A rental firm needs an eight-wheeled skid-steer robot chassis. Its customers will drive it over building sites, yards and pavements, with inspection instruments or goods on top. They will bump it into things, leave it in the rain and return it dirty. The firm's workshop must be able to swap the battery and worn parts with hand tools. Two people must be able to push or tow a dead unit up a ramp into a van.

The robot must turn on the spot on dry concrete. It must stop when its front touches a person, at any working speed, and it needs a stop button at each end.

It carries the firm's own lidar: 85 mm in diameter, 73.5 mm high, 9 W, with four M4 threads on a 44 mm square and two 4 mm locating holes 62 mm apart. This needs a clear view over 170° ahead, up to 15° above and below level. Units are recharged from the firm's 48 V chargers.

This is a middle-priced professional product. Short repairs matter more than the lowest purchase price, but cost decides between equal solutions.

| Item | Target or limit |
|---|---|
| Volume | 120 a year |
| Payload | 50 kg |
| Mass without payload | at most 160 kg |
| Length × width × height | at most 1,350 × 850 × 600 mm |
| Flat load area | at least 650 × 380 mm |
| Ground clearance | at least 100 mm |
| Supply and installed power | 48 V, 1,900 W |
| Top speed | at least 1.2 m/s |
| Slope, to climb and to hold | 25° |
| Kerb, to climb | 100 mm |
| Mixed work on one charge | 4 h |
| Battery exchange | 10 minutes |
| Surroundings | rain, splashes, dust, 0 to 40 °C; no wading |

The designer's answer:

**What the brief asks of the structure**

At its limits the robot weighs 160 + 50 = 210 kg, or 2,060 N. Three cases size most pieces:

- 25° slope: 2,060 × sin 25° × 0.215 m / 2 = 94 N m a side.
- Landing off a kerb: one outer wheel takes half the weight, doubled for shock, so 2.06 kN.
- One wheel has grip: it takes all of its side's peak torque.

**Design decisions**

1. **Overlapping tyres.** Four wheels in one line within 1,350 mm allow tyres of only about 325 mm, which meet a 100 mm kerb steeply. I set the wheels alternately in two rows, 66 mm apart, so 430 mm tyres fit with axles 246 mm apart. A kerb edge can rise only 41 mm between neighbouring tyres before one carries it, so the belly does not ground there. The 56 mm tyres pass each other with 10 mm between them, where a stone can jam. That stays open: gravel trials must settle a wider gap or scrapers.

2. **No suspension.** Swing arms would follow the ground better, but they add eight pivots to wear in rental use. The pneumatic tyres are the only springs.

3. **End axles 4 mm higher.** With the load shared evenly, a turn on the spot at a grip of 0.7 needs about 0.7 × 2,060 × 0.246 / 0.626 × 0.215 = 122 N m a side. If the middle axles carry everything, it is half that. The lift moves load to the middle. The price is a slight rocking on hard floors.

4. **One gearmotor a side, with chains.** Eight wheel motors sized for the slope would give 23 N m each, too little when one wheel has grip. They would also need eight drives and brakes. Instead, each side has a 900 W motor with a 22.5:1 gearbox and 13 to 39 teeth, 67.5:1 in all.
   - Torque is 108 N m rated and 357 N m peak, against 94 on the slope.
   - Speed is 4,300 / 67.5 = 64 rpm, or 1.43 m/s.
   - The 4 N m brakes hold 2 × 4 × 67.5 = 540 N m, against 187 needed.
   - Three 520 chains join a side's axles. At peak one pulls 357 / 0.0533 = 6.7 kN and breaks at 36 kN; its clipped joining link is about a fifth weaker. Sealed joints need no oil.
   - The motor chain pulls 119 / 0.0265 = 4.5 kN. The gearbox output bears 5.5 kN.
   - The units are 303 mm long with their pinions and do not fit end to end in a hull 397 mm wide inside. One lies ahead of the battery and one behind it.

5. **Axles held on both sides of the sprockets.** Each 42CrMo4 axle runs in a 6206 at the side plate and a 6305 in an inner rail, 101.5 mm apart. The rail seat is 25 mm, so the 6206 and the sprockets slide over it to their 30 mm seats. With the landing load and chain pulls added at their worst, the keyed 30 mm section bends under about 364 N m, or 180 MPa. Even its 22 mm core, with 357 N m of torque added, sees some 460 MPa; quenched and tempered 42CrMo4 bar of over 40 mm, which the collar needs, yields at about 650. The 25 mm hub seat, with a core of only 17 mm, and fatigue at the keyways are to be worked out. A bearing then takes about 10 kN, against a static rating of some 11 kN, too close for a guessed shock factor: landing loads must be measured. Two keys at each seat halve the pressure on their flanks: 357 N m through one sprocket hub, with 20 mm of key in it, gives about 200 MPa, where C45 yields at some 300.

6. **Each side is one unit.** Welding the bearing plates into the hull would pull their bores out of line. The 6.35 mm side plates are therefore 6061-T6, and are screwed and dowelled to welded frames. A side's axles, sprockets, link chains and rail are built on the bench and go in through the frame.

7. **Chain setting from above.** An idler on a jack screw sinks into each link chain and takes up about 15 mm. The motor plate slides and takes up about 19 mm of its chain. Neither job opens a sealed joint in the hull wall.

8. **Folded hull, flat deck.** Floor and end walls are one 3.04 mm 5052 sheet. The 6.35 mm deck stops on four cross members, which squeeze the 5 mm gasket to 3.4 mm. Payloads use the deck's eight M6 points, six of them behind the lidar. Behind the lidar, 744 × 424 mm stays free.

9. **Bumper ahead of the tyres.** The straight part of a pressure-sensitive edge leads the front tyres by 19.7 mm; its swept ends only draw level with them. At 0.6 g, stopping from 0.3 m/s takes 7.6 mm, which leaves some 40 ms for edge, relay and brakes. From 1.43 m/s it takes over 170 mm. The controller therefore slows to 0.3 m/s in reverse and within 1 m of anything that lidar or sonars find. That limit is software, not a rated safety function.

10. **Lidar on metal.** An aluminium pedestal carries its heat into the deck, and two pins align the lidar on it. Only screws place the pedestal on the deck, so a swap can turn the lidar by almost a degree and its aim must be checked. The plinth and hood are nylon.

**Bought parts**

Tyres, wheels, gearmotors, bearings, seals, sprockets, chains, drives, battery, computer, sensors, safety relay and the bumper's rubber edge with its carrier. The brake release's switch on its lead and a hand winch come loose with the robot.

**Cables**

Power passes the battery on the right rail and signals on the left, in clips clear of the chains. Split glands let leads through with their plugs on. Slack lets nose, tail and deck come off.

**Making, at 120 robots a year**

- Hull sheets, panels and trays: laser-cut 5052, bent where needed. The hull is welded, then drilled, tapped and powder coated.
- Side plates, rails and motor plates: laser-cut 6061-T6, with bearing and locating seats bored afterwards.
- Axles, hubs, housings, rings and posts: turned.
- Corner covers: moulded ASA. Each mould makes 240 a year, and should pay against printing from about 150.
- Plinth and hood: printed nylon powder, since one of each per robot does not carry a mould.

**Assembly**

1. Weld the hull; screw the nose and tail posts on while its sides are open.
2. Build both sides on the bench, insert them and screw them on from outside.
3. Fit drives and wall units, lower in the gearmotors and close their chains.
4. Fit battery, straps, electronics tray and harness.
5. Fit nose, tail, covers and bumper.
6. Fit inner wheels before outer ones, which overlap them.
7. Add cross members, then the deck with its lidar.

For a battery exchange, eight deck screws and four strap screws come out. The 340 mm battery lifts through a 350 mm gap between cross members.

**Check against the brief**

- Volume: met; no process above needs more than 120 robots a year.
- Payload 50 kg: met for deck and cross members; the axles' hub seats, their fatigue and bearing loads are open, and tyres and wheels are to be tested on kerb landings. At mid-span the deck sags about 1.1 mm, and the two cross members under it some 0.6 mm more. Doubled for shock, the load stresses them to 35 and some 120 MPa; 5052-H32 yields at about 190.
- Mass: estimated at 125 kg. The pieces may add up to some 140 kg, still below 160; to be weighed.
- Size: met, 1,188 × 748 × 553 mm; the edges that stop on touch still needs may use the 162 mm of length left.
- Load area: met, 744 × 424 mm.
- Clearance: met, 115 mm under the drain plug, less a few millimetres of tyre squash.
- Supply and power: met, 48 V; 2 × 900 W plus about 100 W of electronics.
- Speed: met, 1.43 m/s.
- 25° slope: met for brakes, and for torque with 14 N m a side left: about 3 for the chains and 11 for rolling, or 5% of the weight, more than firm ground asks; grip to be tested.
- Kerb and turning on the spot: to be tested. A turn may ask 122 N m a side, below the peak but above the rated 108, so motor heat in long turns must be worked out.
- Four hours: to be tested. 1,440 Wh allows a mean of 360 W.
- Charging: not shown. The socket is fused at 10 A; the firm must still state its chargers' voltage, current and plug.
- Battery exchange in 10 minutes: to be tested; any payload must come off first.
- Stop on touch: **missed** above 0.3 m/s, and to be tested below it. The edge also ends 242 mm from the middle, while the front tyres start at 252 mm, so a leg that meets only a tyre is not felt. The tail has no edge. Both ends need an edge across all tyres and ahead of them; the tail's must keep clear of the tow eyes and of the hand hole to charge socket, isolator and brake release, which a copy of the front one would block. Rated outdoor scanners and drives with safe speed monitoring must keep any contact to 0.3 m/s at most, and to less downhill, where 0.6 × cos 25° − sin 25° leaves 0.12 g and a stop from 0.3 m/s takes 38 mm, more than the edge's lead; their price is to be found.
- Stop buttons: met, one at each end.
- Lidar mounting: met, screws on a 44 mm square, pins 62 mm apart.
- Lidar view: met. On a pedestal and plinth of 45 mm the lowest beams would be some 6 mm too low at 85°, and the front tyres would cut them off from about 82° to each side. At 65 mm they pass 20 − 6 = 14 mm over the tyres. The hood itself leaves the steepest beams about 186°.
- Pushing and towing: **missed** by hand on a 25° ramp; to be tested on the level and with the winch. A 25° ramp asks 870 N, or 435 N a person, too much to ask on a slope. A hand winch with a load brake is therefore strapped to the van's lashing points and pulls at the tail's two M8 eyes, which are not for lifting. With a drum radius of 40 mm, a 4:1 gear and a 200 mm crank it asks 870 × 40 / 4 / 200 = 44 N at the crank, before losses. A switch on a 3 m lead, plugged in behind the tail's hand hole and held from beside the ramp, opens the brakes from a reserve battery only while held. A latching one would let the robot run back over anyone who slips.
- Rain, dust and heat: to be tested. Filtered fans make the hull splash-proof only.
- Workshop repair with hand tools: to be tested. Chains are set from above, but work on an axle's outer bearing means breaking sealant and pulling pressed-on rings.
- Cost: not costed.

**People in its path**

The edges, scanners and drives that stop on touch still needs are not yet in the model that follows. They hold up its release.

design.py (build123d, millimetres) builds the pieces and their assembly, and ends with product, the parts list, where each made piece names the folder of its shop programs. Its other words: bodies: what moves as one, the first standing still; joins: how the copies of a body hold; joints: a tree, each at 0 in the pose drawn; holds_by: the pair that keeps a setting, or hand, or load; loose: taken away before the rest moves; couples: gears, screws, belts and cables; rolls: how it runs on the floor; cables: drawn only; order: each copy with the way it comes from, and how far; show: about six seconds of the product at work; along: threaded on before the wire is fixed; carries: the load of its use; yearly: how many are made in a year; spec: the ratings, loads, sizes and flows of such a product; drives: what moves each axis; tools: tool points with their payload. Part 1 of 4:

FILE: design.py
"""Eight-wheeled skid-steer robot chassis. X is forward, Y left, Z up."""
import math
from collections import namedtuple
from itertools import accumulate

from build123d import *


# ---------------------------------------------------------------- wheels
TYRE_D, TYRE_W = 430, 56
AXLE_Z = TYRE_D / 2
END_LIFT = 4  # the end axles lie higher, so that their tyres carry less and scrub less in a turn
INNER_ROW, OUTER_ROW = 280, 346  # wheel centres from the middle plane
TREAD_BLOCKS, TREAD_DEPTH = 60, 4
BEAD_R, WELL_R, WELL_HALF, RIM_LIP_R = 152.5, 142, 9, 166.5  # bead seat of a 12 inch (ETRTO 305) rim
RIM_T, RIM_BEND, RIM_INSIDE, RIM_HALF, TAPE_T, TAPE_W = 1.5, 2, 18.5, 24, 0.8, 14.6
RIM_SIDE = [(WELL_R, WELL_HALF), (BEAD_R, WELL_HALF + 2.5), (BEAD_R, RIM_INSIDE), (RIM_LIP_R - 4, RIM_INSIDE), (RIM_LIP_R, RIM_HALF)]  # of the rolled drop-centre band
VALVE_D, VALVE_HOLE, VALVE_Z, VALVE_BEND_R, VALVE_L = 7.7, 8.3, -2.8, 121, 24  # ISO 4570 8V1, bent outward through a window
DISC_T, DISC_R, DISC_SKIRT = 2.3, WELL_R - RIM_T, -5  # its skirt sits in the rim's well
DISC_BASE = 3.8  # levels of the disc's outer face, from the wheel's middle
DISC_CROWN, DISC_DISH = DISC_BASE + 8, DISC_BASE + 3
DISC_RIDGE, DISC_VALLEY = 4.5, 2.5  # radii at the top and foot of the pressed walls
SPOKES, SPOKE_W, SPOKE_END_R, SCALLOP_R = 6, 49, 154, 94  # the spokes run out past the trimmed edge
FLUTE_FROM, FLUTE_TO, FLUTE_W, FLUTE_DEPTH = 82, 134, 21, 2.5
WINDOW_R, WINDOW_DIAMOND, WINDOW_RADII = 115, (21, 47), (55, 11.5)  # an oval of 32 x 61
DISH_R, LOBE_FROM, LOBE_TO, LOBE_W, LOBE_H = 69, 27, 60, 23, 3.5
WHEEL_BOLTS, WHEEL_BOLT_R, WHEEL_BOLT_HOLE = 4, 45, 11  # four M10 on a 90 circle
HUB_FACE, HUB_BACK, HUB_NOSE = DISC_DISH - DISC_T, -37, 8
HUB_D, HUB_T, HUB_BOSS, HUB_BORE, HUB_HOLE_D, HUB_HOLE_R = 110, 10, 44, 25, 24, 39
DISC_BORE = HUB_BOSS + 0.5

# ---------------------------------------------------------------- chains, ISO 10190, with sealed joints that need no oil
Chain = namedtuple("Chain", "pitch roller height inside plate seal width pin tooth")
LINK_CHAIN = Chain(15.875, 10.16, 15, 6.35, 2, 1, 18.7, 5.3, 5.8)  # 520: breaks at 36 kN; 2.0 kN at rated torque, 6.7 kN if one wheel takes the peak
MOTOR_CHAIN = Chain(12.7, 8.51, 12.4, 7.85, 1.6, 1.2, 20.6, 4.5, 7.2)  # 428: breaks at 33 kN; 1.4 kN at rated torque, 4.5 kN at the peak
LINK_TEETH, WHEEL_TEETH, PINION_TEETH, IDLER_TEETH = 21, 39, 13, 13
LOOP_LINKS, MOTOR_LINKS = 52, 52
SPROCKET_L, LINK_HUB, WHEEL_HUB, WHEEL_HOLES = 23, 48, 54, (6, 50, 32)  # holes: how many, on which radius, how wide
PITCH = (LOOP_LINKS - LINK_TEETH) / 2 * LINK_CHAIN.pitch  # from axle to axle
LOOP_TILT = math.degrees(math.asin(END_LIFT / PITCH))
END_X = PITCH / 2 + PITCH * math.cos(math.radians(LOOP_TILT))
STATIONS = [(END_X, AXLE_Z + END_LIFT), (PITCH / 2, AXLE_Z), (-PITCH / 2, AXLE_Z), (-END_X, AXLE_Z + END_LIFT)]  # the left side's drive is the right one's turned half round
DRIVEN = 1  # the station that the motor chain reaches
LOOP_PLANES, LOOP_TILTS = (1, 0, 1), (LOOP_TILT, 0, -LOOP_TILT)  # loop k joins stations k and k + 1
KEY_ANGLES = [90 + k * 360 / LINK_TEETH for k in (-3.25, 3.25, 0.75, 0.25)]  # a whole or half tooth apart, as the chains set them
MOTOR_CENTRES, MOTOR_ANGLE = 156.15, 47
MOTOR_WAY = (math.cos(math.radians(MOTOR_ANGLE)), math.sin(math.radians(MOTOR_ANGLE)))
MOTOR_X, MOTOR_Z = (at + MOTOR_CENTRES * way for at, way in zip(STATIONS[DRIVEN], MOTOR_WAY))

# ---------------------------------------------------------------- axles
BEARING_BORE, BEARING_D, BEARING_W, BEARING_RACES = 30, 62, 16, (40.3, 52, 9.5)  # 6206-2RS; races: inner shoulder, outer shoulder, ball
RAIL_BEARING_BORE, RAIL_BEARING_W, RAIL_BEARING_RACES = 25, 17, (36.6, 50.4, 11.5)  # 6305-2RS, as large outside; the 6206 and the sprockets pass freely over its seat
SEAL_BORE, SEAL_W = 40, 7  # DIN 3760 AS 40 x 62 x 7
SHOULDER_Y = 224  # from the middle plane
RING_D, RING_W, THRUST_W, SPACER_D, SLIP_BORE = 38, 6, 10, 44, 30.1
PLANES = [SHOULDER_Y - BEARING_W - RING_W - k * SPROCKET_L for k in (1, 2, 3)]  # inner faces of the three sprockets of an axle
RAIL_Y = PLANES[2] - THRUST_W
AXLE_END_Y, AXLE_STEP_Y = RAIL_Y - RAIL_BEARING_W + 1, RAIL_Y + 1
SEAT_D, RAIL_SEAT_D, SHANK_D, HUB_SEAT_D = BEARING_BORE + 0.01, RAIL_BEARING_BORE + 0.01, BEARING_BORE - 0.02, HUB_BORE - 0.02  # k6, k6, g6, g6
COLLAR_L, NECK_D, NUT_THREAD, NUT_PITCH, RELIEF_D, RELIEF_W, THREAD_L = 14, 32, 16, 1.5, 13.7, 3, 20
KEY_W, KEY_H, KEY_SINK, KEY_RISE = 8, 7, 4, 3.3  # DIN 6885; the axles' keyways are P9, so the keys stay where they are tapped in
KEY_TURNS = (0, 180)  # two keys at each seat, since one wheel may take all of its side's torque
SPROCKET_KEY_L, HUB_KEY_L = 63, 40
SPROCKET_KEY_Y, HUB_KEY_AT = PLANES[1] + SPROCKET_L / 2, -15.5
END_PLATE_D, END_PLATE_T, END_THREAD_L, END_DRILL_L = 35, 5, 24, 30
HOUSING_D, HOUSING_L, SPIGOT_D, SPIGOT_L, HOUSING_WEB_D = 100, 29, 68, 6, 55
HOUSING_SCREWS = [(42 * math.cos(a), 42 * math.sin(a)) for a in (math.radians(45 + 90 * k) for k in range(4))]
HOUSING_THREAD_L, HOUSING_DRILL_L = 16, 20
CIRCLIP_T, CIRCLIP_GROOVE_D, CIRCLIP_GROOVE_W = 2, 65, 2.15  # DIN 472 62 x 2
SPIGOT_PLAY, LEAD_IN = 0.04, 0.5

# ---------------------------------------------------------------- hull and deck
HULL_FRONT, HULL_REAR, HULL_Y = 485, -437, 205
DECK_Z, DECK_T, DECK_Y, DECK_OVERHANG, DECK_CORNER_R = 410, 6.35, 212, 13, 3
DECK_CHAMFER = 0.5  # on both edges of the overhang, where a hand takes hold
BELLY_Z, BELLY_CHAMFER = 120, 30
WALL_T, FLOOR_T, FRAME_T, MEMBER_T = 6.35, 3.04, 6.35, 3.42
WALL_Y, FLOOR_Y, FLOOR_Z = HULL_Y - WALL_T, HULL_Y - 2 * WALL_T, BELLY_Z + FLOOR_T  # the side plates are screwed to frames as thick as they
HULL_MID, HULL_L = (HULL_FRONT + HULL_REAR) / 2, HULL_FRONT - HULL_REAR
FRAME_Z = DECK_Z - DECK_T - MEMBER_T
WALL_TOP = FRAME_Z - FRAME_T
FLOOR_BEND = 4
FLOOR_SECTION = [(HULL_REAR, WALL_TOP), (HULL_REAR, BELLY_Z + BELLY_CHAMFER), (HULL_REAR + BELLY_CHAMFER, BELLY_Z), (HULL_FRONT - BELLY_CHAMFER, BELLY_Z), (HULL_FRONT, BELLY_Z + BELLY_CHAMFER), (HULL_FRONT, WALL_TOP)]
SIDE_RIM, SIDE_GAP, SIDE_SCREW_IN, SIDE_SCREWS_ALONG, SIDE_SCREW_ZS = 20, 0.5, 11, 9, (195, 290)
SIDE_DOWELS, SIDE_DOWEL_D, SIDE_DOWEL_L = [(HULL_REAR + SIDE_SCREW_IN, 340), (HULL_FRONT - SIDE_SCREW_IN, 340)], 6, 12
FRAME_SIDE, FRAME_END, FRAME_TAB, GASKET_W, GASKET_T = 14, 22, (36, 35), 12, 5
MEMBERS = [-387, -205, 205, 435]  # the battery lifts out between the middle two
MEMBER_W, MEMBER_Y, MEMBER_DROP, MEMBER_FLANGE_Y, MEMBER_SCREW_Y, MEMBER_BEND = 44, 190, 20, 165, 180, 4.5
MEMBER_NOTCH = (14, 22)  # width, and middle from the centre line: the front member passes the lidar's screws
DECK_SCREW_Y = 150  # flush M6, whose nuts also take the payload's screws
GLAND_THREAD, GLAND_PITCH, GLAND_THREAD_L, GLAND_FLATS, GLAND_H, GLAND_BORE = 25, 1.5, 8, 32, 24, 6.5  # split, so that leads go in with their plugs on
GLAND_WAYS = [(4.6 * math.cos(a), 4.6 * math.sin(a)) for a in (math.radians(90 + 120 * k) for k in range(3))]
FAN_SIZE, FAN_T, FAN_BORE, FAN_SCREW_PITCH, FILTER_T, FILTER_SEAT = 80, 25, 76, 71.5, 10, 4
FRONT_FAN, REAR_FAN, DRAIN_AT, DRAIN_THREAD = (-130, 350), (130, 350), (-390, 118), 12  # one blows in and one out, past both motors

# ---------------------------------------------------------------- inner rails, motors, tensioners
RAIL_T, RAIL_BOSS_R, RAIL_EAR, RAIL_WINDOW_H = 15.88, 43, 17, 56
RAIL_FACE_Y = RAIL_Y - RAIL_T  # toward the middle
END_POST, MIDDLE_POST, LOW_POST = (402, 290), (50, 320), (PITCH, 192)
RAIL_POSTS = [(s * x, z) for x, z in (END_POST, MIDDLE_POST, LOW_POST) for s in (-1, 1)]  # the end posts locate the rail; the others have play in it
POST_D, POST_L, POST_SPIGOT_D, POST_FREE_HOLE, POST_SPIGOT_L, POST_THREAD_L, POST_DRILL_L = 22, WALL_Y - RAIL_Y, 12, 13, 5, 21, 26
TOWER_W, TOWER_GAP, TOWER_RISE, TOWER_DIP = 140, 90, 32, 46
MOTOR_BOLTS = [(i * 57.5, up) for i in (-1, 1) for up in (-28, 20)]
MOTOR_PLATE, MOTOR_PLATE_T, MOTOR_TRAVEL = (146, 92), 6.35, (-3, 10)  # it slides along the line of centres, which takes up 19 of chain
MOTOR_Y = RAIL_FACE_Y - MOTOR_PLATE_T  # the gearbox's flange; the motor's tail ends short of the other side's idler
MOTOR_FRAME, MOTOR_L, MOTOR_PILOT, MOTOR_NECK_L = 80, 250, 70, 18  # the neck holds the output's taper roller bearings
SPLINE_TEETH = 16  # DIN 5480 22 x 1.25 x 16, 9H on 8f: it centres on its flanks, and tips and roots stand a tenth of the module clear
SHAFT_SPLINE, PINION_SPLINE = (21.75, 19.25, 2), (22, 19.5, 2.04)  # large and small diameter, and the width of a tooth or of its groove
PINION_HUB, PINION_AT = 37, 19.6  # the shaft's shoulder, from the flange
PINION_COLLAR = MOTOR_Y + PINION_AT + SPROCKET_L - PLANES[2] - MOTOR_CHAIN.tooth  # so much of the hub lies outside the teeth
GEARBOX_SCREWS = [(42.5 * math.cos(a), 42.5 * math.sin(a)) for a in (math.radians(45 + 90 * k) for k in range(4))]
MOTOR_PLUGS, MOTOR_PLUG_DROP = {"power": 98, "brake": 125, "encoder": 152}, 58  # behind the flange, and under the axis
IDLER_X, IDLER_TRAVEL, IDLER_LIFT = 275, 42, 0.4  # a jack screw sinks each idler into the upper run, which takes up about 15 of chain
IDLER_BORE, IDLER_W, IDLER_RACE, IDLER_HUB = 12, 12, 19.5, 46  # on a 6301-2RS
BRACKET_W, BRACKET_T, BRACKET_UP, BRACKET_DOWN, BRACKET_SLOT, BRACKET_CHANNEL = 60, 25, 28, 56, 16.3, (28.5, 10)
BRACKET_SCREWS, BRACKET_THREAD_L, BRACKET_DRILL_L = [(i * 22, up) for i in (-1, 1) for up in (16, -42)], 14, 18
JACK_AT, JACK_L = (BRACKET_T + BRACKET_CHANNEL[1]) / 2, 70
NUT_PLATE = (28, 26, 9.53)
BUSH_D, BUSH_NOSE, BUSH_PILOT, BUSH_BORE = 30, (19, 2), (16, 14), 12.1  # nose and pilot: diameter, length
IDLER_REACH = [PLANES[0] + LINK_CHAIN.tooth / 2 - RAIL_Y, WALL_Y - PLANES[1] - LINK_CHAIN.tooth / 2]  # by plane: from the rail, and from the side plate
LONG_BUSH_L, SHORT_BUSH_L = (reach - IDLER_W / 2 - BRACKET_T for reach in IDLER_REACH)

# ---------------------------------------------------------------- nose and tail; x from the hull's end wall
PANEL_T, PANEL_BEND, PANEL_X, PANEL_Y = 1.9, 2, 60, 187
CHIN_Z, KNEE_Z, BROW_X, BROW_Z = 200, 362, 24, 399.5
PANEL_SECTION = [(2, 166), (PANEL_X, CHIN_Z), (PANEL_X, KNEE_Z), (BROW_X, BROW_Z), (2, BROW_Z)]
SLOPE = math.degrees(math.atan2(BROW_Z - KNEE_Z, PANEL_X - BROW_X))
COVER_T, COVER_DRAFT, SEAM_Y, CREASE_Y, COVER_PAD_D, COVER_CREASE_R, COVER_END_R = 2.5, 1.5, 163, 190, 21, 4, 3.5
COVER_X = PANEL_X + COVER_T + 0.3
COVER_ROWS = [(SEAM_Y, COVER_X, 363, 25.5, 402.3), (CREASE_Y, COVER_X, 363, 25.5, 402.3), (215, 55, 365, 17, 401), (241, 38, 369, 6, 398)]  # y, front, knee height, brow, top
COVER_FOOT, COVER_UNDERCUT = 161.5, 30.4
SEAM_DRAFT = 3  # the seam leans, so that the mould's halves close on each other there
CORNER_T, CORNER_GAP = 2, 0.5  # the plate that closes a cover's back, and its gap to the side plate
CHIN_SLOTS, CHIN_SLOT, CHIN_SLOT_PITCH = 14, (36, 10), 22  # the fans breathe through them
PANEL_CHAMFER = 0.4  # on the cut edges that a hand meets: these slots and the hand hole
BUMPER_Z, NOSE_POST_Y = 299, 176
NOSE_POSTS, BUMPER_POSTS = ([(s * NOSE_POST_Y, z) for s in (-1, 1)] for z in (219, BUMPER_Z))
NOSE_POST_D, NOSE_POST_L, NOSE_THREAD_L, NOSE_DRILL_L, TOMMY_HOLE = 14, PANEL_X - PANEL_T, 14, 18, 5
BUMPER_PILOT, BUMPER_THREAD_L, BUMPER_DRILL_L = 14, 17, 21  # the upper posts pass through panel and cover, and carry the bumper or the tow eyes
BAR_DEPTH, BAR_H, BUMPER_BEND_Y, BUMPER_WING, BUMPER_SWEEP = 20, 19.05, 186, 46, 22
EDGE_DEPTH, EDGE_H, EDGE_WALL = 36, 27, 3  # deep enough to lead the tyres by 20
CARRIER_H, CARRIER_DEPTH, CARRIER_WALL, CARRIER_SCREWS = 25, 7, 1.5, (-155, -90, 90, 155)
BUMPER_LEAD_Y, BUMPER_LEAD_HOLE, BUMPER_LEAD_L, BUMPER_COUNTERBORE = 135, 8, 32, (14, 8.5)
SONARS, SONAR_D, SONAR_THREAD = [(-94, 333), (94, 333)], 40, 30
CONTROLS_UP, RESET_Y, STOP_Y, PORT_Y = 27, -4, 25, 138  # up the slope from the knee, and across
RESET_THREAD, STOP_THREAD, PORT_THREAD, ISOLATOR_THREAD, CHARGE_THREAD = 22, 16, 20, 22, 20
ISOLATOR_AT, ISOLATOR_STUDS, CHARGE_AT = (35, 280), 15, (-35, 280)  # in the hull's rear wall, so that their terminals stay dry
RELEASE_AT = (6, 245)  # the socket for the brakes' release switch, beside them
HAND_HOLE, HAND_HOLE_Z = (150, 88, 20), 272  # in the rear panel, behind them
FRONT_GLANDS, REAR_GLANDS = [(-55, 322), (50, 322)], [(68, 320)]

# ---------------------------------------------------------------- lidar; x from its axis
LIDAR_X, LIDAR_D, LIDAR_H = 420, 85, 73.5
LIDAR_PLUG = (-55, 8)
PEDESTAL_D, PEDESTAL_BORE, DOWEL_L, DOWEL_SUNK = 80, 50, 12, 7  # leads the lidar's heat into the deck
DIAMOND_D, DIAMOND_LAND, DIAMOND_WAIST = 3.95, 1, 3  # the second pin's head lets the lidar's holes lie 0.1 nearer or further apart
PLINTH_H, PLINTH_REAR, PLINTH_Y, PLINTH_CORNER, PLINTH_NOSE = 65, -126, 99, 41, 60  # so high that the lidar's lowest beams clear the front tyres
HOOD_H, HOOD_REAR, HOOD_Y, HOOD_BACK_H, HOOD_RIDGE, HOOD_STEP, HOOD_NECK = 78, -122, 84, 30, -51, -42, 72
NOSE_R, ROOF_X, ROOF_R, SLOT_FROM, SLOT_TO, SLOT_END = 55, 47, 24, 15, 56, -10
PRINT_WALL, PLINTH_TOP_T = 2, 3
PLINTH_SCREWS = [(x, s * 80) for x in (-100, 36) for s in (-1, 1)]
HOOD_SCREWS = [(x, s * 60) for x in (-104, -58) for s in (-1, 1)]
LIDAR_SCREWS, LIDAR_DOWELS, LIDAR_LEAD_X = [(i * 22, j * 22) for i in (-1, 1) for j in (-1, 1)], [(0, -31), (0, 31)], -80
DECK_GLAND = (LIDAR_X + LIDAR_LEAD_X, 0)  # for lidar and receiver
WASHER_4, WASHER_5 = (4.3, 9, 0.8), (5.3, 10, 1)  # nylon, to seal the deck's holes

# ---------------------------------------------------------------- battery and electrics
BATTERY_L, BATTERY_W, BATTERY_H, HANDLE_X, HANDLE = 340, 168, 165, 55, (130, 42, 12)  # handle: across, high, thick
BATTERY_PLUG_X, BATTERY_PLUG_H, BATTERY_PLUGS = -140, 14, {"plus": 50, "minus": 30, "charge": -55}  # keyed sockets on its top
SHELF_T, CRADLE_T, CRADLE_BEND, CRADLE_UP, CRADLE_TABS = 1.9, FLOOR_T, FLOOR_BEND, 25, (150, 300)  # widths of the end and side flanges
STRAP_X, STRAP_W, STRAP_T, STRAP_THREAD_L, STRAP_DRILL_L, PAD_T, PAD_SQUEEZED = 105, 40, 6.35, 14, 18, 10, 7
BATTERY_Z = FLOOR_Z + CRADLE_T
STRAP_Z, RAIL_MID_Y = BATTERY_Z + BATTERY_H + PAD_SQUEEZED, RAIL_Y - RAIL_T / 2  # straps and electronics tray stand on the rails' upper edges
MOUNT_XS, MOUNT_Z, MOUNT_H, MOUNT_STUD_L, MOUNT_THREAD_L, MOUNT_DRILL_L = (316, 372), 272, 15, 10, 12, 15
MOUNTS = [(x, s * RAIL_MID_Y) for x in MOUNT_XS for s in (-1, 1)]
TRAY_X, TRAY_L, TRAY_W, TRAY_Z = 372, 128, 208, MOUNT_Z + MOUNT_H
SHELF_Z = TRAY_Z + SHELF_T
EAR_T, PLUG_H, STUD_H = 3, 8, 12  # mounting ears, sockets and terminals of the bought units
DRIVE_X, DRIVE_SIZE, DRIVE_EARS = 245, (96, 130, 38), [(i * 36, j * 73) for i in (-1, 1) for j in (-1, 1)]
DRIVE_PLUGS = {"plus": (-35, -36), "minus": (-35, -16), "control": (35, -50), "resistor": (35, 50), "power": (30, 0), "encoder": (30, 26)}
RESISTOR_X, RESISTOR_SIZE, RESISTOR_EARS, RESISTOR_PLUG = 372, (60, 160, 30), [(0, -88), (0, 88)], (0, 50)
COMPUTER_AT, COMPUTER_SIZE, COMPUTER_EARS = (0, 245), (150, 100, 42), [(i * 83, j * 35) for i in (-1, 1) for j in (-1, 1)]
COMPUTER_PLUGS = {"port": (-60, -25), "power": (-25, -25), "lidar": (0, -25), "board": (45, -25)}
LIDAR_BOX_AT, LIDAR_BOX_SIZE, LIDAR_BOX_EARS, LIDAR_BOX_PLUGS = (0, 364), (70, 40, 22), [(-43, 0), (43, 0)], {"power": (-22, 0), "computer": (0, 0), "lidar": (22, 0)}
RESERVE_AT, RESERVE_SIZE, RESERVE_EARS = (130, 350), (64, 56, 32), [(-40, 0), (40, 0)]
FUSE_AT, FUSE_SIZE, FUSE_EARS, FUSE_STUDS = (47, 200), (80, 32, 20), [(0, -24), (0, 24)], {"in": (25, 0), "out": (-25, 0)}
SMALL_FUSE_AT, SMALL_FUSE_SIZE, SMALL_FUSE_EARS, SMALL_FUSE_PLUGS = (54, 362), (36, 20, 16), [(-26, 0), (26, 0)], {"in": (-10, 0), "out": (10, 0)}
CHARGE_FUSE_AT = (-120, 362)
CONTACTOR_AT, CONTACTOR_SIZE, CONTACTOR_EARS, CONTACTOR_STUDS = (-27, 340), (54, 50, 56), [(-36, 0), (36, 0)], {"in": (12, 0), "out": (-12, 0), "coil": (0, 17)}
BUS_AT, BUS_SIZE, BUS_EARS, BUS_ROW = (-52, 216), (84, 58, 18), [(0, -38), (0, 38)], 16  # plus above, minus below
BUS_STUDS = {"left drive": 30, "feed": 10, "converters": -10, "right drive": -30}
CONVERTERS, CONVERTER_SIZE, CONVERTER_EARS, CONVERTER_PLUGS = [(360, -46), (360, 48)], (70, 64, 26), [(0, -40), (0, 40)], {"in": (-22, 0), "out": (22, 0)}  # under the tray
RELAY_AT, RELAY_SIZE, RELAY_EARS = (TRAY_X, 75), (94, 45, 26), [(-55, 0), (55, 0)]
RELAY_PLUGS = {"stop": (35, -10), "edge": (35, 10), "coil": (-35, 10), "rear stop": (-35, -10), "board": (8, 10)}
IMU_AT, IMU_SIZE, IMU_EARS = (416, -10), (36, 36, 14), [(0, -26), (0, 26)]
RECEIVER_AT, RECEIVER_SIZE = (LIDAR_X - 70, -58), (46, 28, 12)
CLIP_X, CLIP_Z, CLIP_INSIDE, CLIP_WALL = 100, 262, (27, 11), 1.5  # cables pass the battery in clips on the rails: power on the right, signals on the left
LANES = {"drive minus": (-99, 252.5), "drive plus": (-99, 260.5), "logic minus": (-99, 266.5), "logic plus": (-99, 271), "left drive": (99.5, 272),
         "left brake": (96.5, 251.5), "release": (96.5, 256.5), "rear right sonar": (96.5, 261.5), "rear left sonar": (96.5, 266.5),
         "rear stop": (101.3, 251.5), "rear fan": (101.3, 256.5), "coil": (101.3, 261.5)}  # y and z of each cable in them
BOARD_AT, BOARD_L, BOARD_W, BOARD_T, STANDOFF_L = (352, -24), 150, 84, 1.6, 10  # it lies across the hull
BOARD_HOLES = [(i * 70, j * 37) for i in (-1, 0, 1) for j in (-1, 1)]
BOARD_PLUGS = {"supply": (-59, -34), "front fan": (-49.5, -34), "right sonar": (-37.5, -34), "receiver": (-24.5, -34), "reset": (-12, -34),
               "computer": (12, -34), "imu": (25.5, -34), "left sonar": (42, -34), "reserve": (57, -34), "relay": (68, 0),
               "right drive": (-52.5, 34), "right brake": (-35.5, 34), "left brake": (-26, 34), "release": (-14, 34),
               "left drive": (17, 34), "rear right sonar": (36, 34), "rear left sonar": (50.5, 34), "rear fan": (61, 25)}

UP = (Align.CENTER, Align.CENTER, Align.MIN)
DOWN = (Align.CENTER, Align.CENTER, Align.MAX)


def shifted(at, spots):
    return [(at[0] + x, at[1] + y) for x, y in spots]


def pitch_radius(teeth, kind):
    return kind.pitch / 2 / math.sin(math.pi / teeth)


IDLER_RISE = pitch_radius(LINK_TEETH, LINK_CHAIN) + pitch_radius(IDLER_TEETH, LINK_CHAIN) + IDLER_LIFT  # over the line of centres, on a new chain
IDLER_Z = AXLE_Z + (IDLER_X - PITCH / 2) * math.tan(math.radians(LOOP_TILT)) + IDLER_RISE / math.cos(math.radians(LOOP_TILT))
IDLER_SPOTS = [(IDLER_X, IDLER_Z), (0, AXLE_Z + IDLER_RISE), (-IDLER_X, IDLER_Z)]  # by loop: the outer ones on the side plate, the middle one on the rail
FLOOR_STUDS = [(s * x, s * y) for s in (1, -1) for x, y in shifted((DRIVE_X, 0), DRIVE_EARS) + shifted((RESISTOR_X, 0), RESISTOR_EARS)]
FRONT_STUDS = shifted(COMPUTER_AT, COMPUTER_EARS) + shifted(LIDAR_BOX_AT, LIDAR_BOX_EARS) + shifted(RESERVE_AT, RESERVE_EARS)
REAR_STUDS = shifted(FUSE_AT, FUSE_EARS) + shifted(CONTACTOR_AT, CONTACTOR_EARS) + shifted(BUS_AT, BUS_EARS) + shifted(SMALL_FUSE_AT, SMALL_FUSE_EARS) + shifted(CHARGE_FUSE_AT, SMALL_FUSE_EARS)
TRAY_STUDS = shifted(RELAY_AT, RELAY_EARS) + shifted(IMU_AT, IMU_EARS)
UNDER_STUDS = [p for at in CONVERTERS for p in shifted(at, CONVERTER_EARS)]
STANDOFFS = shifted(BOARD_AT, [(-y, x) for x, y in BOARD_HOLES])
FAN_SCREWS = [(i * FAN_SCREW_PITCH / 2, j * FAN_SCREW_PITCH / 2) for i in (-1, 1) for j in (-1, 1)]
HOUSING_HOLES = [p for at in STATIONS for p in shifted(at, HOUSING_SCREWS)]
BRACKET_HOLES = [p for at in IDLER_SPOTS[::2] for p in shifted(at, BRACKET_SCREWS)]
_side_step = (HULL_L - 2 * (BELLY_CHAMFER + SIDE_SCREW_IN)) / (SIDE_SCREWS_ALONG - 1)
SIDE_SCREWS = [*((HULL_REAR + BELLY_CHAMFER + SIDE_SCREW_IN + k * _side_step, z) for z in (BELLY_Z + SIDE_SCREW_IN, WALL_TOP - SIDE_SCREW_IN) for k in range(SIDE_SCREWS_ALONG)),
               *((x, z) for x in (HULL_REAR + SIDE_SCREW_IN, HULL_FRONT - SIDE_SCREW_IN) for z in SIDE_SCREW_ZS)]
DECK_SCREWS = [(x, s * DECK_SCREW_Y) for x in MEMBERS for s in (-1, 1)]
MEMBER_SCREWS = [(x, s * MEMBER_SCREW_Y) for x in MEMBERS for s in (-1, 1)]
MEMBER_SECTION = [(MEMBER_W / 2 + 8, -MEMBER_DROP), (MEMBER_W / 2 + 8, 0), (-MEMBER_W / 2 + 8, 0)]
CRADLE_X, CRADLE_Y = (size / 2 + 0.5 + CRADLE_T for size in (BATTERY_L, BATTERY_W))
CRADLE_SECTIONS = [[(-half, CRADLE_UP), (-half, 0), (half, 0), (half, CRADLE_UP)] for half in (CRADLE_X, CRADLE_Y)]


# ================================================================ shared outlines
def rounded(points):
    """A closed outline; a third number rounds that corner."""
    with BuildSketch(mode=Mode.PRIVATE) as outline:
        with BuildLine():
            Polyline(*[p[:2] for p in points], close=True)
        make_face()
        for p in points:
            if len(p) > 2:
                fillet(outline.vertices().sort_by_distance((p[0], p[1], 0))[0], p[2])
    face = outline.sketch.face()
    return Sketch([face if face.normal_at().Z > 0 else -face])


def other_face(points, t):
    """The corners of the face that lies t to the left of a run of points."""
    run = [Vector(*p) for p in points]
    lefts = [(b - a).normalized().rotate(Axis.Z, 90) for a, b in zip(run, run[1:])]
    return [tuple(p + (m + n) * t / (1 + m.dot(n)))[:2] for p, m, n in zip(run, lefts[:1] + lefts, lefts + lefts[-1:])]


def turns(points):
    """The angle at each inner corner of a run of points; to the left is positive."""
    ways = [math.degrees(math.atan2(b[1] - a[1], b[0] - a[0])) for a, b in zip(points, points[1:])]
    return [(b - a + 180) % 360 - 180 for a, b in zip(ways, ways[1:])]


def bent(points, t, r):
    """Section of bent sheet: one face follows the points, the metal lies to their left, r is the inside radius."""
    far, angles = other_face(points, t), turns(points)
    this = [(*p, r + t * (a > 0)) for p, a in zip(points[1:], angles)]
    that = [(*p, r + t * (a < 0)) for p, a in zip(far[1:], angles)]
    return rounded([points[0], *this, points[-1], far[-1], *that[::-1], far[0]])


def turned(points):
    """Half section (radius, z) of a round piece."""
    return Plane.XZ * rounded(points)


def drilled(d, depth, core, drill_depth):
    """A blind hole, tapped or reamed to d, downward from z = 0."""
    with BuildPart(mode=Mode.PRIVATE) as hole:
        revolve(turned([(0, 0), (d / 2, 0), (d / 2, -depth), (core / 2, -depth), (core / 2, -drill_depth), (0, -drill_depth - 0.18 * core)]))
    return hole.part


def at_level(edges, *levels):
    return [e for e in edges if e.bounding_box().size.Z < 0.01 and any(abs(e.center().Z - z) < 0.01 for z in levels)]


# ================================================================ wheel
def make_tyre():
    r, half = TYRE_D / 2, TYRE_W / 2
    bead = [(BEAD_R, RIM_INSIDE - 3.2), (BEAD_R + 3.2, RIM_INSIDE), (RIM_LIP_R - 4, RIM_INSIDE), (RIM_LIP_R + 0.5, RIM_HALF - 1)]
    with BuildPart() as tyre:
        with BuildSketch(Plane.XZ):
            with BuildLine():
                Polyline(*bead)
                ThreePointArc(bead[-1], (r - 27, half), (r - 15, half - 2.3))  # sidewall
                ThreePointArc((r - 15, half - 2.3), (r - 4.2, 15), (r, 0))  # crown
                Line((r, 0), (r - 7.5, 0))
                ThreePointArc((r - 7.5, 0), (r - 27, half - 4.5), (RIM_LIP_R, 14))
                Polyline((RIM_LIP_R, 14), (BEAD_R, 13), bead[0])
            make_face()
            mirror(about=Plane.XZ)
            with Locations((r, 0)):
                Rectangle(2 * TREAD_DEPTH, 2.5, mode=Mode.SUBTRACT)  # centre groove
        revolve(axis=Axis.Z)
        for side in (-1, 1):
            notch = Location((r - 10, 0, side * 22), (0, -side * 48, 0)) * Rot(side * 15, 0, 0) * Box(2 * TREAD_DEPTH - 0.5, 6.5, 15, mode=Mode.PRIVATE)
            groove = Location((r - 1.8, 0, side * 9), (0, -side * 18, 0)) * Rot(side * 70, 0, 0) * Box(2 * TREAD_DEPTH - 1.5, 3.5, 40, mode=Mode.PRIVATE)
            with PolarLocations(0, TREAD_BLOCKS, start_angle=side * 1.5):
                add(notch, mode=Mode.SUBTRACT)  # between the shoulder blocks
            with PolarLocations(0, TREAD_BLOCKS * 2 // 3, start_angle=side * 2.25):
                add(groove, mode=Mode.SUBTRACT)  # the arrow pattern of the crown
    return tyre.part


VALVE = Rot(0, 0, 180 / SPOKES) * Location((WELL_R, 0, VALVE_Z), (0, -90, 0))  # in the well, z toward the hub


def make_inner_tube():
    section = [(WELL_R + TAPE_T, TAPE_W / 2), (BEAD_R + 0.5, WELL_HALF + 2), (RIM_LIP_R + 1, 13), (186, 25, 14), (TYRE_D / 2 - 8, 12, 12)]
    outline = section + [(p[0], -p[1], *p[2:]) for p in section[::-1]]
    with BuildPart() as tube:
        with BuildSketch(Plane.XZ):
            add(rounded(outline))
            offset(amount=-1, mode=Mode.SUBTRACT)
        revolve(axis=Axis.Z)
        with Locations(VALVE * Pos(0, 0, -TAPE_T - 0.5)):
            Cylinder(VALVE_D / 2, WELL_R - VALVE_BEND_R + VALVE_D, align=UP)
        with Locations(VALVE * Location((0, 0, WELL_R - VALVE_BEND_R), (0, 90, 0))):
            Cylinder(VALVE_D / 2 - 0.2, VALVE_L, align=UP)
    return tube.part


def make_rim_tape():
    with BuildPart() as tape:
        Cylinder(WELL_R + TAPE_T, TAPE_W)
        Hole(WELL_R)
        with Locations(VALVE):
            Cylinder(VALVE_HOLE / 2, 4 * RIM_T, mode=Mode.SUBTRACT)
    return tape.part


def make_rim():
    with BuildPart() as rim:
        revolve(Plane.XZ * bent([(r, -z) for r, z in RIM_SIDE[::-1]] + RIM_SIDE, RIM_T, RIM_BEND))
        with Locations(VALVE):
            Cylinder(VALVE_HOLE / 2, 4 * RIM_T, mode=Mode.SUBTRACT)
    return rim.part


def sloped(outline, height):
    """A mound on z = 0 with that outline for its foot and walls of 45 degrees."""
    with BuildPart(mode=Mode.PRIVATE) as mound:
        extrude(Pos(0, 0, -1) * outline, amount=height + 1, dir=(0, 0, 1))
        chamfer(at_level(mound.edges(), height), height)
    return mound.part


def disc_form(drop, radius):
    """All that lies under the disc's outer face (drop 0) or under its inner face (drop DISC_T)."""
    inset = drop * math.tan(math.radians(45 / 2))
    base, crown, dish = DISC_BASE - drop, DISC_CROWN - drop, DISC_DISH - drop
    half_turn, scallop_r, far = math.pi / SPOKES, SCALLOP_R - inset, SPOKE_END_R + 25
    flank = lambda x: x * math.tan(half_turn) - (SPOKE_W / 2 - inset) / math.cos(half_turn)
    with BuildSketch(mode=Mode.PRIVATE) as star:
        Circle(SPOKE_END_R - inset)
        with PolarLocations(0, SPOKES, start_angle=180 / SPOKES):
            add(rounded([(scallop_r, -flank(scallop_r), 18 + inset), (far, -flank(far)), (far, flank(far)), (scallop_r, flank(scallop_r), 18 + inset)]), mode=Mode.SUBTRACT)
        fillet([v for v in star.vertices() if abs(math.hypot(v.X, v.Y) - SPOKE_END_R + inset) < 0.01], 13 - inset)
    with BuildSketch(mode=Mode.PRIVATE) as flute:
        RectangleRounded(FLUTE_TO - FLUTE_FROM + 2 * inset, FLUTE_W + 2 * inset, 7 + inset)
    with BuildSketch(mode=Mode.PRIVATE) as lobe:
        RectangleRounded(LOBE_TO - LOBE_FROM - 2 * inset, LOBE_W - 2 * inset, 8 - inset)
    with BuildPart(mode=Mode.PRIVATE) as form:
        with Locations((0, 0, base)):
            Cylinder(radius, 30 + base, align=DOWN)
            add(sloped(star.sketch, crown - base))
        with Locations((0, 0, crown)):
            Cone(DISH_R + inset - crown + dish, DISH_R + inset, crown - dish, align=DOWN, mode=Mode.SUBTRACT)
        with Locations(Location((0, 0, crown), (180, 0, 0))):
            with PolarLocations((FLUTE_FROM + FLUTE_TO) / 2, SPOKES):
                add(sloped(flute.sketch, FLUTE_DEPTH), mode=Mode.SUBTRACT)
        with Locations((0, 0, dish)):
            with PolarLocations((LOBE_FROM + LOBE_TO) / 2, WHEEL_BOLTS, start_angle=180 / WHEEL_BOLTS):
                add(sloped(lobe.sketch, LOBE_H))
        fillet(at_level(form.edges(), crown, dish + LOBE_H), DISC_RIDGE - drop)
        fillet([e for e in at_level(form.edges(), base, dish, crown - FLUTE_DEPTH) if math.hypot(*tuple(e @ 0.5)[:2]) < radius - 0.1], DISC_VALLEY + drop)
    return form.part


def window_corners(k):
    (across, along), (side_r, end_r), a = WINDOW_DIAMOND, WINDOW_RADII, (k + 0.5) * 2 * math.pi / SPOKES
    diamond = [(WINDOW_R + across, 0, side_r), (WINDOW_R, along, end_r), (WINDOW_R - across, 0, side_r), (WINDOW_R, -along, end_r)]
    return [(x * math.cos(a) - y * math.sin(a), x * math.sin(a) + y * math.cos(a), r) for x, y, r in diamond]


def make_wheel_disc():
    with BuildPart() as hollow:
        Cylinder(DISC_R - DISC_T, 4 * DISC_CROWN)
        add(disc_form(DISC_T, SPOKE_END_R + 10), mode=Mode.INTERSECT)
    with BuildPart() as disc:
        with Locations((0, 0, DISC_SKIRT)):
            Cylinder(DISC_R, DISC_CROWN - DISC_SKIRT + 1, align=UP)
        add(disc_form(0, SPOKE_END_R + 10), mode=Mode.INTERSECT)
        add(hollow.part, mode=Mode.SUBTRACT)
        with Locations(VALVE):
            Box(2 * (DISC_BASE - DISC_T - VALVE_Z) - 0.4, 2 * VALVE_HOLE, 10, mode=Mode.SUBTRACT)  # the valve passes the skirt
        with BuildSketch():
            Circle(DISC_BORE / 2)
            with PolarLocations(WHEEL_BOLT_R, WHEEL_BOLTS):
                Circle(WHEEL_BOLT_HOLE / 2)
            for k in range(SPOKES):
                add(rounded(window_corners(k)))
        extrude(amount=DISC_CROWN, mode=Mode.SUBTRACT)
    return disc.part


def make_hub():
    bore, boss, rim, back = HUB_BORE / 2, HUB_BOSS / 2, HUB_D / 2, HUB_FACE - HUB_T
    with BuildPart() as hub:
        revolve(turned([(bore + 0.5, HUB_BACK), (boss - 1, HUB_BACK), (boss, HUB_BACK + 1), (boss, back, 3), (rim - 0.5, back), (rim, back + 0.5), (rim, HUB_FACE - 0.5), (rim - 0.5, HUB_FACE),
                        (boss, HUB_FACE), (boss, HUB_NOSE - 1), (boss - 1, HUB_NOSE), (bore + 0.5, HUB_NOSE), (bore, HUB_NOSE - 0.5), (bore, HUB_BACK + 0.5)]))
        Box(HUB_BORE + 2 * KEY_RISE, KEY_W, 100, mode=Mode.SUBTRACT)  # both keyways
        with PolarLocations(WHEEL_BOLT_R, WHEEL_BOLTS):
            Hole(10 / 2)
        with PolarLocations(HUB_HOLE_R, WHEEL_BOLTS, start_angle=180 / WHEEL_BOLTS):
            Hole(HUB_HOLE_D / 2)
    return hub.part


# ================================================================ axle line, z outward
def axle_section(row):
    """(radius, z) from the inner end to the tip; z = 0 is the shoulder."""
    end, hub = AXLE_END_Y - SHOULDER_Y, row + HUB_BACK - SHOULDER_Y
    nut = row + HUB_NOSE - 1 - SHOULDER_Y
    seat, shank, collar, neck, fit, thread = SEAT_D / 2, SHANK_D / 2, SEAL_BORE / 2, NECK_D / 2, HUB_SEAT_D / 2, NUT_THREAD / 2
    inner, step = RAIL_SEAT_D / 2, AXLE_STEP_Y - SHOULDER_Y
    return [(inner - 1, end), (inner, end + 1), (inner, step), (shank - 1, step), (shank, step + 1), (shank, -BEARING_W), (seat, -BEARING_W), (seat, 0), (collar - 1.2, 0), (collar, 3), (collar, COLLAR_L),
            (neck, COLLAR_L + collar - neck), (neck, hub), (fit, hub), (fit, nut - 1), (fit - 1, nut), (RELIEF_D / 2, nut), (RELIEF_D / 2, nut + RELIEF_W), (thread, nut + RELIEF_W),
            (thread, nut + THREAD_L - 1.2), (thread - 1.2, nut + THREAD_L)]


def axle_keyways(row):
    """Middle, length and floor of the keyways on one side."""
    return [(SPROCKET_KEY_Y - SHOULDER_Y, SPROCKET_KEY_L + KEY_W, BEARING_BORE / 2 - KEY_SINK), (row + HUB_KEY_AT - SHOULDER_Y, HUB_KEY_L, HUB_BORE / 2 - KEY_SINK)]


def axle(row):
    section = axle_section(row)
    with BuildPart() as shaft:
        revolve(turned([(0, section[0][1]), *section, (0, section[-1][1])]))
        with Locations(Location((0, 0, section[0][1]), (180, 0, 0))):
            add(drilled(10, END_THREAD_L, 8.5, END_DRILL_L), mode=Mode.SUBTRACT)
        for middle, length, floor in axle_keyways(row):
            with BuildSketch(*[Plane.YZ.rotated((0, 0, turn)).offset(floor) for turn in KEY_TURNS]):
                with Locations((0, middle)):
                    SlotOverall(length, KEY_W, rotation=90)
            extrude(amount=KEY_H, mode=Mode.SUBTRACT)
    return shaft.part


def make_short_axle():
    return axle(INNER_ROW)


def make_long_axle():
    return axle(OUTER_ROW)


def make_bearing_housing():
    """z = 0 lies on the outside of the wall."""
    seat, spigot, rim, web = BEARING_D / 2, (SPIGOT_D - SPIGOT_PLAY) / 2, HOUSING_D / 2, HOUSING_WEB_D / 2
    stop, seal, groove = SHOULDER_Y - HULL_Y, HOUSING_L - SEAL_W, SHOULDER_Y - HULL_Y - BEARING_W
    with BuildPart() as housing:
        revolve(turned([(seat + 0.7, -SPIGOT_L), (spigot - 0.7, -SPIGOT_L), (spigot, 0.7 - SPIGOT_L), (spigot, 0), (rim - 0.5, 0), (rim, 0.5), (rim, HOUSING_L - 5), (rim - 5, HOUSING_L),
                        (seat + 0.5, HOUSING_L), (seat, HOUSING_L - 1.2), (seat, seal), (web, seal), (web, stop), (seat, stop), (seat, groove), (CIRCLIP_GROOVE_D / 2, groove),
                        (CIRCLIP_GROOVE_D / 2, groove - CIRCLIP_GROOVE_W), (seat, groove - CIRCLIP_GROOVE_W), (seat, 0.7 - SPIGOT_L)]))
        with Locations(*[Location((x, y, 0), (180, 0, 0)) for x, y in HOUSING_SCREWS]):
            add(drilled(8, HOUSING_THREAD_L, 6.8, HOUSING_DRILL_L), mode=Mode.SUBTRACT)
    return housing.part


def ring(bore, outside, width, edge=0.5):
    with BuildPart() as part:
        Cylinder(outside / 2, width, align=UP)
        Hole(bore / 2)
        chamfer(part.edges().filter_by(GeomType.CIRCLE), edge)
    return part.part


def make_axle_ring():
    return ring(SLIP_BORE, RING_D, RING_W)


def make_thrust_ring():
    return ring(SLIP_BORE, RING_D, THRUST_W)


def make_axle_spacer():
    with BuildPart() as spacer:
        add(ring(SLIP_BORE, SPACER_D, SPROCKET_L))
        Box(BEARING_BORE + 2 * KEY_RISE, KEY_W, 100, mode=Mode.SUBTRACT)  # passes both keys
    return spacer.part


def make_end_plate():
    return ring(10.5, END_PLATE_D, END_PLATE_T, 0.3)


def bearing_inner_ring(bore, width, races):
    low, high, ball = races
    with BuildPart() as inner:
        add(ring(bore, low, width, 0.8))
        with Locations((0, 0, width / 2)):
            Torus((low + high) / 4, ball / 2 + 0.05, mode=Mode.SUBTRACT)
    return inner.part


def bearing_outer_ring(width, races):
    """With its row of balls and its seals."""
    low, high, ball = races
    with BuildPart() as outer:
        add(ring(high, BEARING_D, width, 0.8))
        with Locations((0, 0, width / 2)):
            Cylinder(high / 2 + 0.1, width - 2)
            Hole(low / 2 + 0.05)
            Torus((low + high) / 4, ball / 2)
    return outer.part


def make_shaft_seal():
    """The air side lies on z = 0."""
    r, h, w = SEAL_BORE / 2, (BEARING_D - SEAL_BORE) / 2, SEAL_W
    case = [(0.93, 0), (1, 0.1), (1, 0.9), (0.93, 1), (0.76, 1), (0.72, 0.95), (0.72, 0.28)]
    lips = [(0.3, 0.28), (0.25, 0.42), (0.4, 0.62), (0.36, 0.88), (0.23, 0.95), (0, 0.72), (0.205, 0.28), (0, 0.1), (0, 0.04), (0.22, 0)]
    with BuildPart() as seal:
        revolve(turned([(r + a * h, b * w) for a, b in case] + [(r + a * w, b * w) for a, b in lips]))
    return seal.part


def make_circlip():
    outer = CIRCLIP_GROOVE_D / 2
    with BuildPart() as clip:
        with BuildSketch():
            Circle(outer)
            with Locations((0, -1.1)):
                Circle(outer - 4.4, mode=Mode.SUBTRACT)
            with Locations((-6.8, -28.2), (6.8, -28.2)):
                Circle(3)
                Circle(1.25, mode=Mode.SUBTRACT)
            Rectangle(8.1, 2 * outer, align=(Align.CENTER, Align.MAX), mode=Mode.SUBTRACT)
        extrude(amount=CIRCLIP_T)
    return clip.part


def key(width, height, length, square=False):
    """DIN 6885 A, or B with square ends, lying along z with its back toward +x."""
    with BuildPart() as part:
        with BuildSketch(Plane.YZ):
            (Rectangle if square else SlotOverall)(length, width, rotation=90)
        extrude(amount=height)
    return part.part


# ================================================================ chain drive
def sprocket(teeth, kind, bore, hub, hub_from=0, hub_to=SPROCKET_L):
    """Teeth from z = 0; a tooth gap points along +x."""
    p, seat, flank = pitch_radius(teeth, kind), 0.505 * kind.roller, 0.12 * kind.roller * (teeth + 2)
    top, span, taper = p + 0.3 * kind.roller, math.radians(70 - 45 / teeth), 0.1 * kind.pitch
    end = (p - seat * math.cos(span), seat * math.sin(span))
    fx, fy = p - (seat + flank) * math.cos(span), (seat + flank) * math.sin(span)
    far, r = math.hypot(fx, fy), top + 0.3
    turn = math.atan2(fy, fx) - math.acos((far ** 2 + r ** 2 - flank ** 2) / (2 * far * r))
    tip = (r * math.cos(turn), r * math.sin(turn))
    with BuildPart() as wheel:
        revolve(turned([(hub / 2, 0), (top - kind.pitch / 2, 0), (top, taper), (top, kind.tooth - taper), (top - kind.pitch / 2, kind.tooth), (hub / 2, kind.tooth)]))
        revolve(turned([(bore / 2 + 1, hub_from), (hub / 2, hub_from), (hub / 2, hub_to), (bore / 2 + 1, hub_to), (bore / 2, hub_to - 1), (bore / 2, hub_from + 1)]))
        with BuildSketch(mode=Mode.PRIVATE) as gap:
            with BuildLine():
                ThreePointArc(end, (p - seat, 0), (end[0], -end[1]))
                RadiusArc((end[0], -end[1]), (tip[0], -tip[1]), flank)
                Polyline((tip[0], -tip[1]), (r + 1, -tip[1]), (r + 1, tip[1]), tip)
                RadiusArc(tip, end, flank)
            make_face()
        with BuildSketch():
            with PolarLocations(0, teeth):
                add(gap.sketch)
        extrude(amount=kind.tooth, mode=Mode.SUBTRACT)
    return wheel.part


def keyed_sprocket(teeth, kind, hub, holes=None):
    with BuildPart() as wheel:
        add(sprocket(teeth, kind, BEARING_BORE, hub))
        Box(BEARING_BORE + 2 * KEY_RISE, KEY_W, 100, mode=Mode.SUBTRACT)  # both keyways
        if holes:
            with PolarLocations(holes[1], holes[0]):
                Hole(holes[2] / 2)
    return wheel.part


def spline(large, small, width):
    """Section of the gearbox's shaft or of the pinion's bore; the flanks are straight."""
    with BuildSketch(mode=Mode.PRIVATE) as section:
        with PolarLocations(0, SPLINE_TEETH):
            Rectangle(large / 2, width, align=(Align.MIN, Align.CENTER))
        Circle(small / 2)
    return section.sketch


def make_pinion():
    with BuildPart() as pinion:
        add(sprocket(PINION_TEETH, MOTOR_CHAIN, PINION_SPLINE[1], PINION_HUB, -PINION_COLLAR, SPROCKET_L - PINION_COLLAR))
        extrude(Pos(0, 0, -PINION_COLLAR) * spline(*PINION_SPLINE), amount=SPROCKET_L, mode=Mode.SUBTRACT)
    return pinion.part

def make_idler_wheel():
    """With the outer ring, balls and seals of its bearing."""
    side = (IDLER_W - LINK_CHAIN.tooth) / 2
    with BuildPart() as wheel:
        add(sprocket(IDLER_TEETH, LINK_CHAIN, IDLER_RACE + 10, IDLER_HUB, -side, IDLER_W - side))
        with Locations((0, 0, LINK_CHAIN.tooth / 2)):
            Cylinder(IDLER_RACE / 2 + 6, IDLER_W - 2)
            Hole(IDLER_RACE / 2 + 0.05)
            Torus(IDLER_RACE / 2 + 2.5, 4)
    return wheel.part


def make_idler_race():
    with BuildPart() as race:
        add(ring(IDLER_BORE, IDLER_RACE, IDLER_W, 0.3))
        with Locations((0, 0, IDLER_W / 2)):
            Torus(IDLER_RACE / 2 + 2.5, 4.05, mode=Mode.SUBTRACT)
    return race.part


def chain_run(kind, n1, n2, centres, gap):
    """Lean of the straight runs, their length in pitches, and how far along them the first pin lies, for a tooth gap at that angle."""
    lean = math.asin((pitch_radius(n1, kind) - pitch_radius(n2, kind)) / centres)
    return lean, centres * math.cos(lean) / kind.pitch, (90 - math.degrees(lean) - gap) * n1 / 360 % 1


def chain(kind, n1, n2, centres, links, gap):
    """A closed loop round a sprocket at the origin and one at x = centres."""
    r1, r2 = pitch_radius(n1, kind), pitch_radius(n2, kind)
    a, run, first = chain_run(kind, n1, n2, centres, gap)
    wrap, pins = n2 * (0.5 - a / math.pi), []
    for s in (first + k for k in range(links)):
        if s < run:
            pins.append(Vector(r1 * math.sin(a), r1 * math.cos(a)) + Vector(math.cos(a), -math.sin(a)) * s * kind.pitch)
        elif s < run + wrap:
            pins.append(Vector(centres, 0) + Vector(0, r2).rotate(Axis.Z, -math.degrees(a) - (s - run) * 360 / n2))
        elif s < 2 * run + wrap:
            pins.append(Vector(centres + r2 * math.sin(a), -r2 * math.cos(a)) - Vector(math.cos(a), math.sin(a)) * (s - run - wrap) * kind.pitch)
        else:
            pins.append(Vector(0, -r1).rotate(Axis.Z, math.degrees(a) - (s - 2 * run - wrap) * 360 / n1))
    wide = kind.inside / 2 + kind.plate + kind.seal  # to the inside of an outer plate
    with BuildPart() as inner:
        with BuildSketch(Plane.XY.offset(-kind.inside / 2 - kind.plate), Plane.XY.offset(kind.inside / 2)):
            SlotCenterToCenter(kind.pitch, kind.height)
        extrude(amount=kind.plate)
        with GridLocations(kind.pitch, 0, 2, 1):
            Cylinder(kind.roller / 2, kind.inside)
            Hole(kind.pin / 2 + 0.04)
    with BuildPart() as outer:
        with BuildSketch(Plane.XY.offset(-wide - kind.plate), Plane.XY.offset(wide)):
            SlotCenterToCenter(kind.pitch, kind.height)
        extrude(amount=kind.plate)
        with GridLocations(kind.pitch, 0, 2, 1):
            Cylinder(kind.pin / 2, kind.width)
    places = [Location((p + q) / 2, (0, 0, math.degrees(math.atan2(q.Y - p.Y, q.X - p.X)))) for p, q in zip(pins, pins[1:] + pins[:1])]
    return Part(Compound([(inner, outer)[k % 2].part.solid().moved(place) for k, place in enumerate(places)]).wrapped)


def loop_gap(k):
    """The angle of a tooth gap at the start of loop k, from its line of centres."""
    return KEY_ANGLES[k + 1] - LOOP_TILTS[k]


def idler_angle(k):
    """Turns a tooth gap of loop k's idler onto the nearest roller."""
    (x, z), (x0, z0), tilt = IDLER_SPOTS[k], STATIONS[k + 1], math.radians(LOOP_TILTS[k])
    along = ((x - x0) * math.cos(tilt) + (z - z0) * math.sin(tilt)) / LINK_CHAIN.pitch
    ahead = (chain_run(LINK_CHAIN, LINK_TEETH, LINK_TEETH, PITCH, loop_gap(k))[2] - along + 0.5) % 1 - 0.5
    return LOOP_TILTS[k] - 90 + ahead * 360 / IDLER_TEETH


WHEEL_GAP = KEY_ANGLES[DRIVEN] - MOTOR_ANGLE
_lean, _run, _first = chain_run(MOTOR_CHAIN, WHEEL_TEETH, PINION_TEETH, MOTOR_CENTRES, WHEEL_GAP)
PINION_ANGLE = MOTOR_ANGLE + 90 - math.degrees(_lean) - ((_first - _run) % 1 + 1) * 360 / PINION_TEETH


def make_gearmotor_case():
    """The gearbox's flange lies on z = 0, the motor runs down -z."""
    with BuildPart() as case:
        Cylinder(MOTOR_PILOT / 2 - 0.02, MOTOR_NECK_L, align=UP)
        chamfer(at_level(case.edges(), MOTOR_NECK_L), 1)
        Cylinder(MOTOR_FRAME / 2 - 1, 56, align=DOWN)  # two planetary stages
        for start, length, size in ((0, 14, MOTOR_FRAME), (56, 24, MOTOR_FRAME), (80, 8, 76), (88, 92, MOTOR_FRAME), (180, 42, 78)):  # flange, adapter, end shield, stator, brake
            with BuildSketch(Plane.XY.offset(-start)) as square:
                Rectangle(size, size)
                chamfer(square.vertices(), 9 if start else 5)
            extrude(amount=-length)
        Cylinder(33, MOTOR_L, align=DOWN)  # encoder cap
        with Locations(*[Location((0, -MOTOR_PLUG_DROP, -z), (90, 0, 0)) for z in MOTOR_PLUGS.values()]):
            Cylinder(10, 22, align=DOWN)
        with Locations((0, 0, MOTOR_NECK_L)):
            Hole(35.1 / 2, MOTOR_NECK_L + 25)
        with Locations(*GEARBOX_SCREWS):
            Cylinder(6 / 2, 14, align=DOWN, mode=Mode.SUBTRACT)
    return case.part


def make_gearmotor_output():
    tip = PINION_AT + SPROCKET_L - 1
    with BuildPart() as output:
        revolve(turned([(0, -24.9), (17.5, -24.9), (17.5, PINION_AT), (0, PINION_AT)]))
        extrude(Pos(0, 0, PINION_AT) * spline(*SHAFT_SPLINE), amount=tip - PINION_AT)
        with Locations((0, 0, tip)):
            add(drilled(10, END_THREAD_L, 8.5, END_DRILL_L), mode=Mode.SUBTRACT)
    return output.part


def make_motor_plate():
    slide = [-sum(MOTOR_TRAVEL) / 2 * way for way in MOTOR_WAY]  # to the middles of the slots
    with BuildPart() as plate:
        with BuildSketch():
            with Locations(tuple(slide)):
                RectangleRounded(*MOTOR_PLATE, 8)
            Circle(MOTOR_PILOT / 2, mode=Mode.SUBTRACT)
            with Locations(*GEARBOX_SCREWS):
                Circle(6.6 / 2, mode=Mode.SUBTRACT)
            with Locations(*shifted(slide, MOTOR_BOLTS)):
                SlotCenterToCenter(MOTOR_TRAVEL[1] - MOTOR_TRAVEL[0], 9, rotation=MOTOR_ANGLE, mode=Mode.SUBTRACT)
        extrude(amount=MOTOR_PLATE_T)
    return plate.part


def rail_blank():
    """The rail's outline with its windows; x along the hull, y up."""
    low, high, top, dip = AXLE_Z - RAIL_BOSS_R, AXLE_Z + RAIL_BOSS_R, MOTOR_Z + TOWER_RISE, MOTOR_Z - TOWER_DIP
    (end, ear), (middle, head), inner = (v + RAIL_EAR for v in END_POST), (v + RAIL_EAR for v in MIDDLE_POST), END_POST[0] - RAIL_EAR
    saddle, seat, window_z = STRAP_X + STRAP_W / 2 + 6, MOUNT_XS[0] - 12, AXLE_Z + 0.5
    tower = lambda way: [(MOTOR_X + way * TOWER_W / 2, top, 8), (MOTOR_X + way * TOWER_GAP / 2, top, 4), (MOTOR_X + way * TOWER_GAP / 2, dip, 12)]
    outline = [(-end, low, 45), (end, low, 45), (end, ear, 15), (inner, ear, 15), (inner, MOUNT_Z, 4), (MOTOR_X + TOWER_W / 2, MOUNT_Z, 6), *tower(1), *tower(-1)[::-1], (MOTOR_X - TOWER_W / 2, STRAP_Z, 6),
               (middle, STRAP_Z, 6), (middle, head, 14), (-middle, head, 14), (-middle, STRAP_Z, 6), (-saddle, STRAP_Z, 8), (-saddle - STRAP_Z + high, high, 10),
               (MOUNT_Z - high - seat, high, 10), (-seat, MOUNT_Z, 4), (-inner, MOUNT_Z, 4), (-inner, ear, 15), (-end, ear, 15)]
    span = PITCH - 2 * RAIL_BOSS_R  # between two bearings' bosses
    with BuildSketch(mode=Mode.PRIVATE) as blank:
        add(rounded(outline))
        with Locations((0, window_z - 4)):
            RectangleRounded(span, RAIL_WINDOW_H - 8, 20, mode=Mode.SUBTRACT)  # lower, under the idler's slot
        with Locations(*[(s * LOW_POST[0] + k * (span / 2 + RAIL_EAR) / 2, window_z) for s in (-1, 1) for k in (-1, 1)]):
            RectangleRounded(span / 2 - RAIL_EAR, RAIL_WINDOW_H, 14, mode=Mode.SUBTRACT)
        with Locations((0, IDLER_SPOTS[1][1] - IDLER_TRAVEL / 2)):
            SlotCenterToCenter(IDLER_TRAVEL, BRACKET_SLOT, rotation=90, mode=Mode.SUBTRACT)  # for the tip of the idler's bolt
    return blank.sketch


RAIL_HOLES = [(POST_FREE_HOLE, RAIL_POSTS[2:]), (6.6, shifted(IDLER_SPOTS[1], BRACKET_SCREWS))]
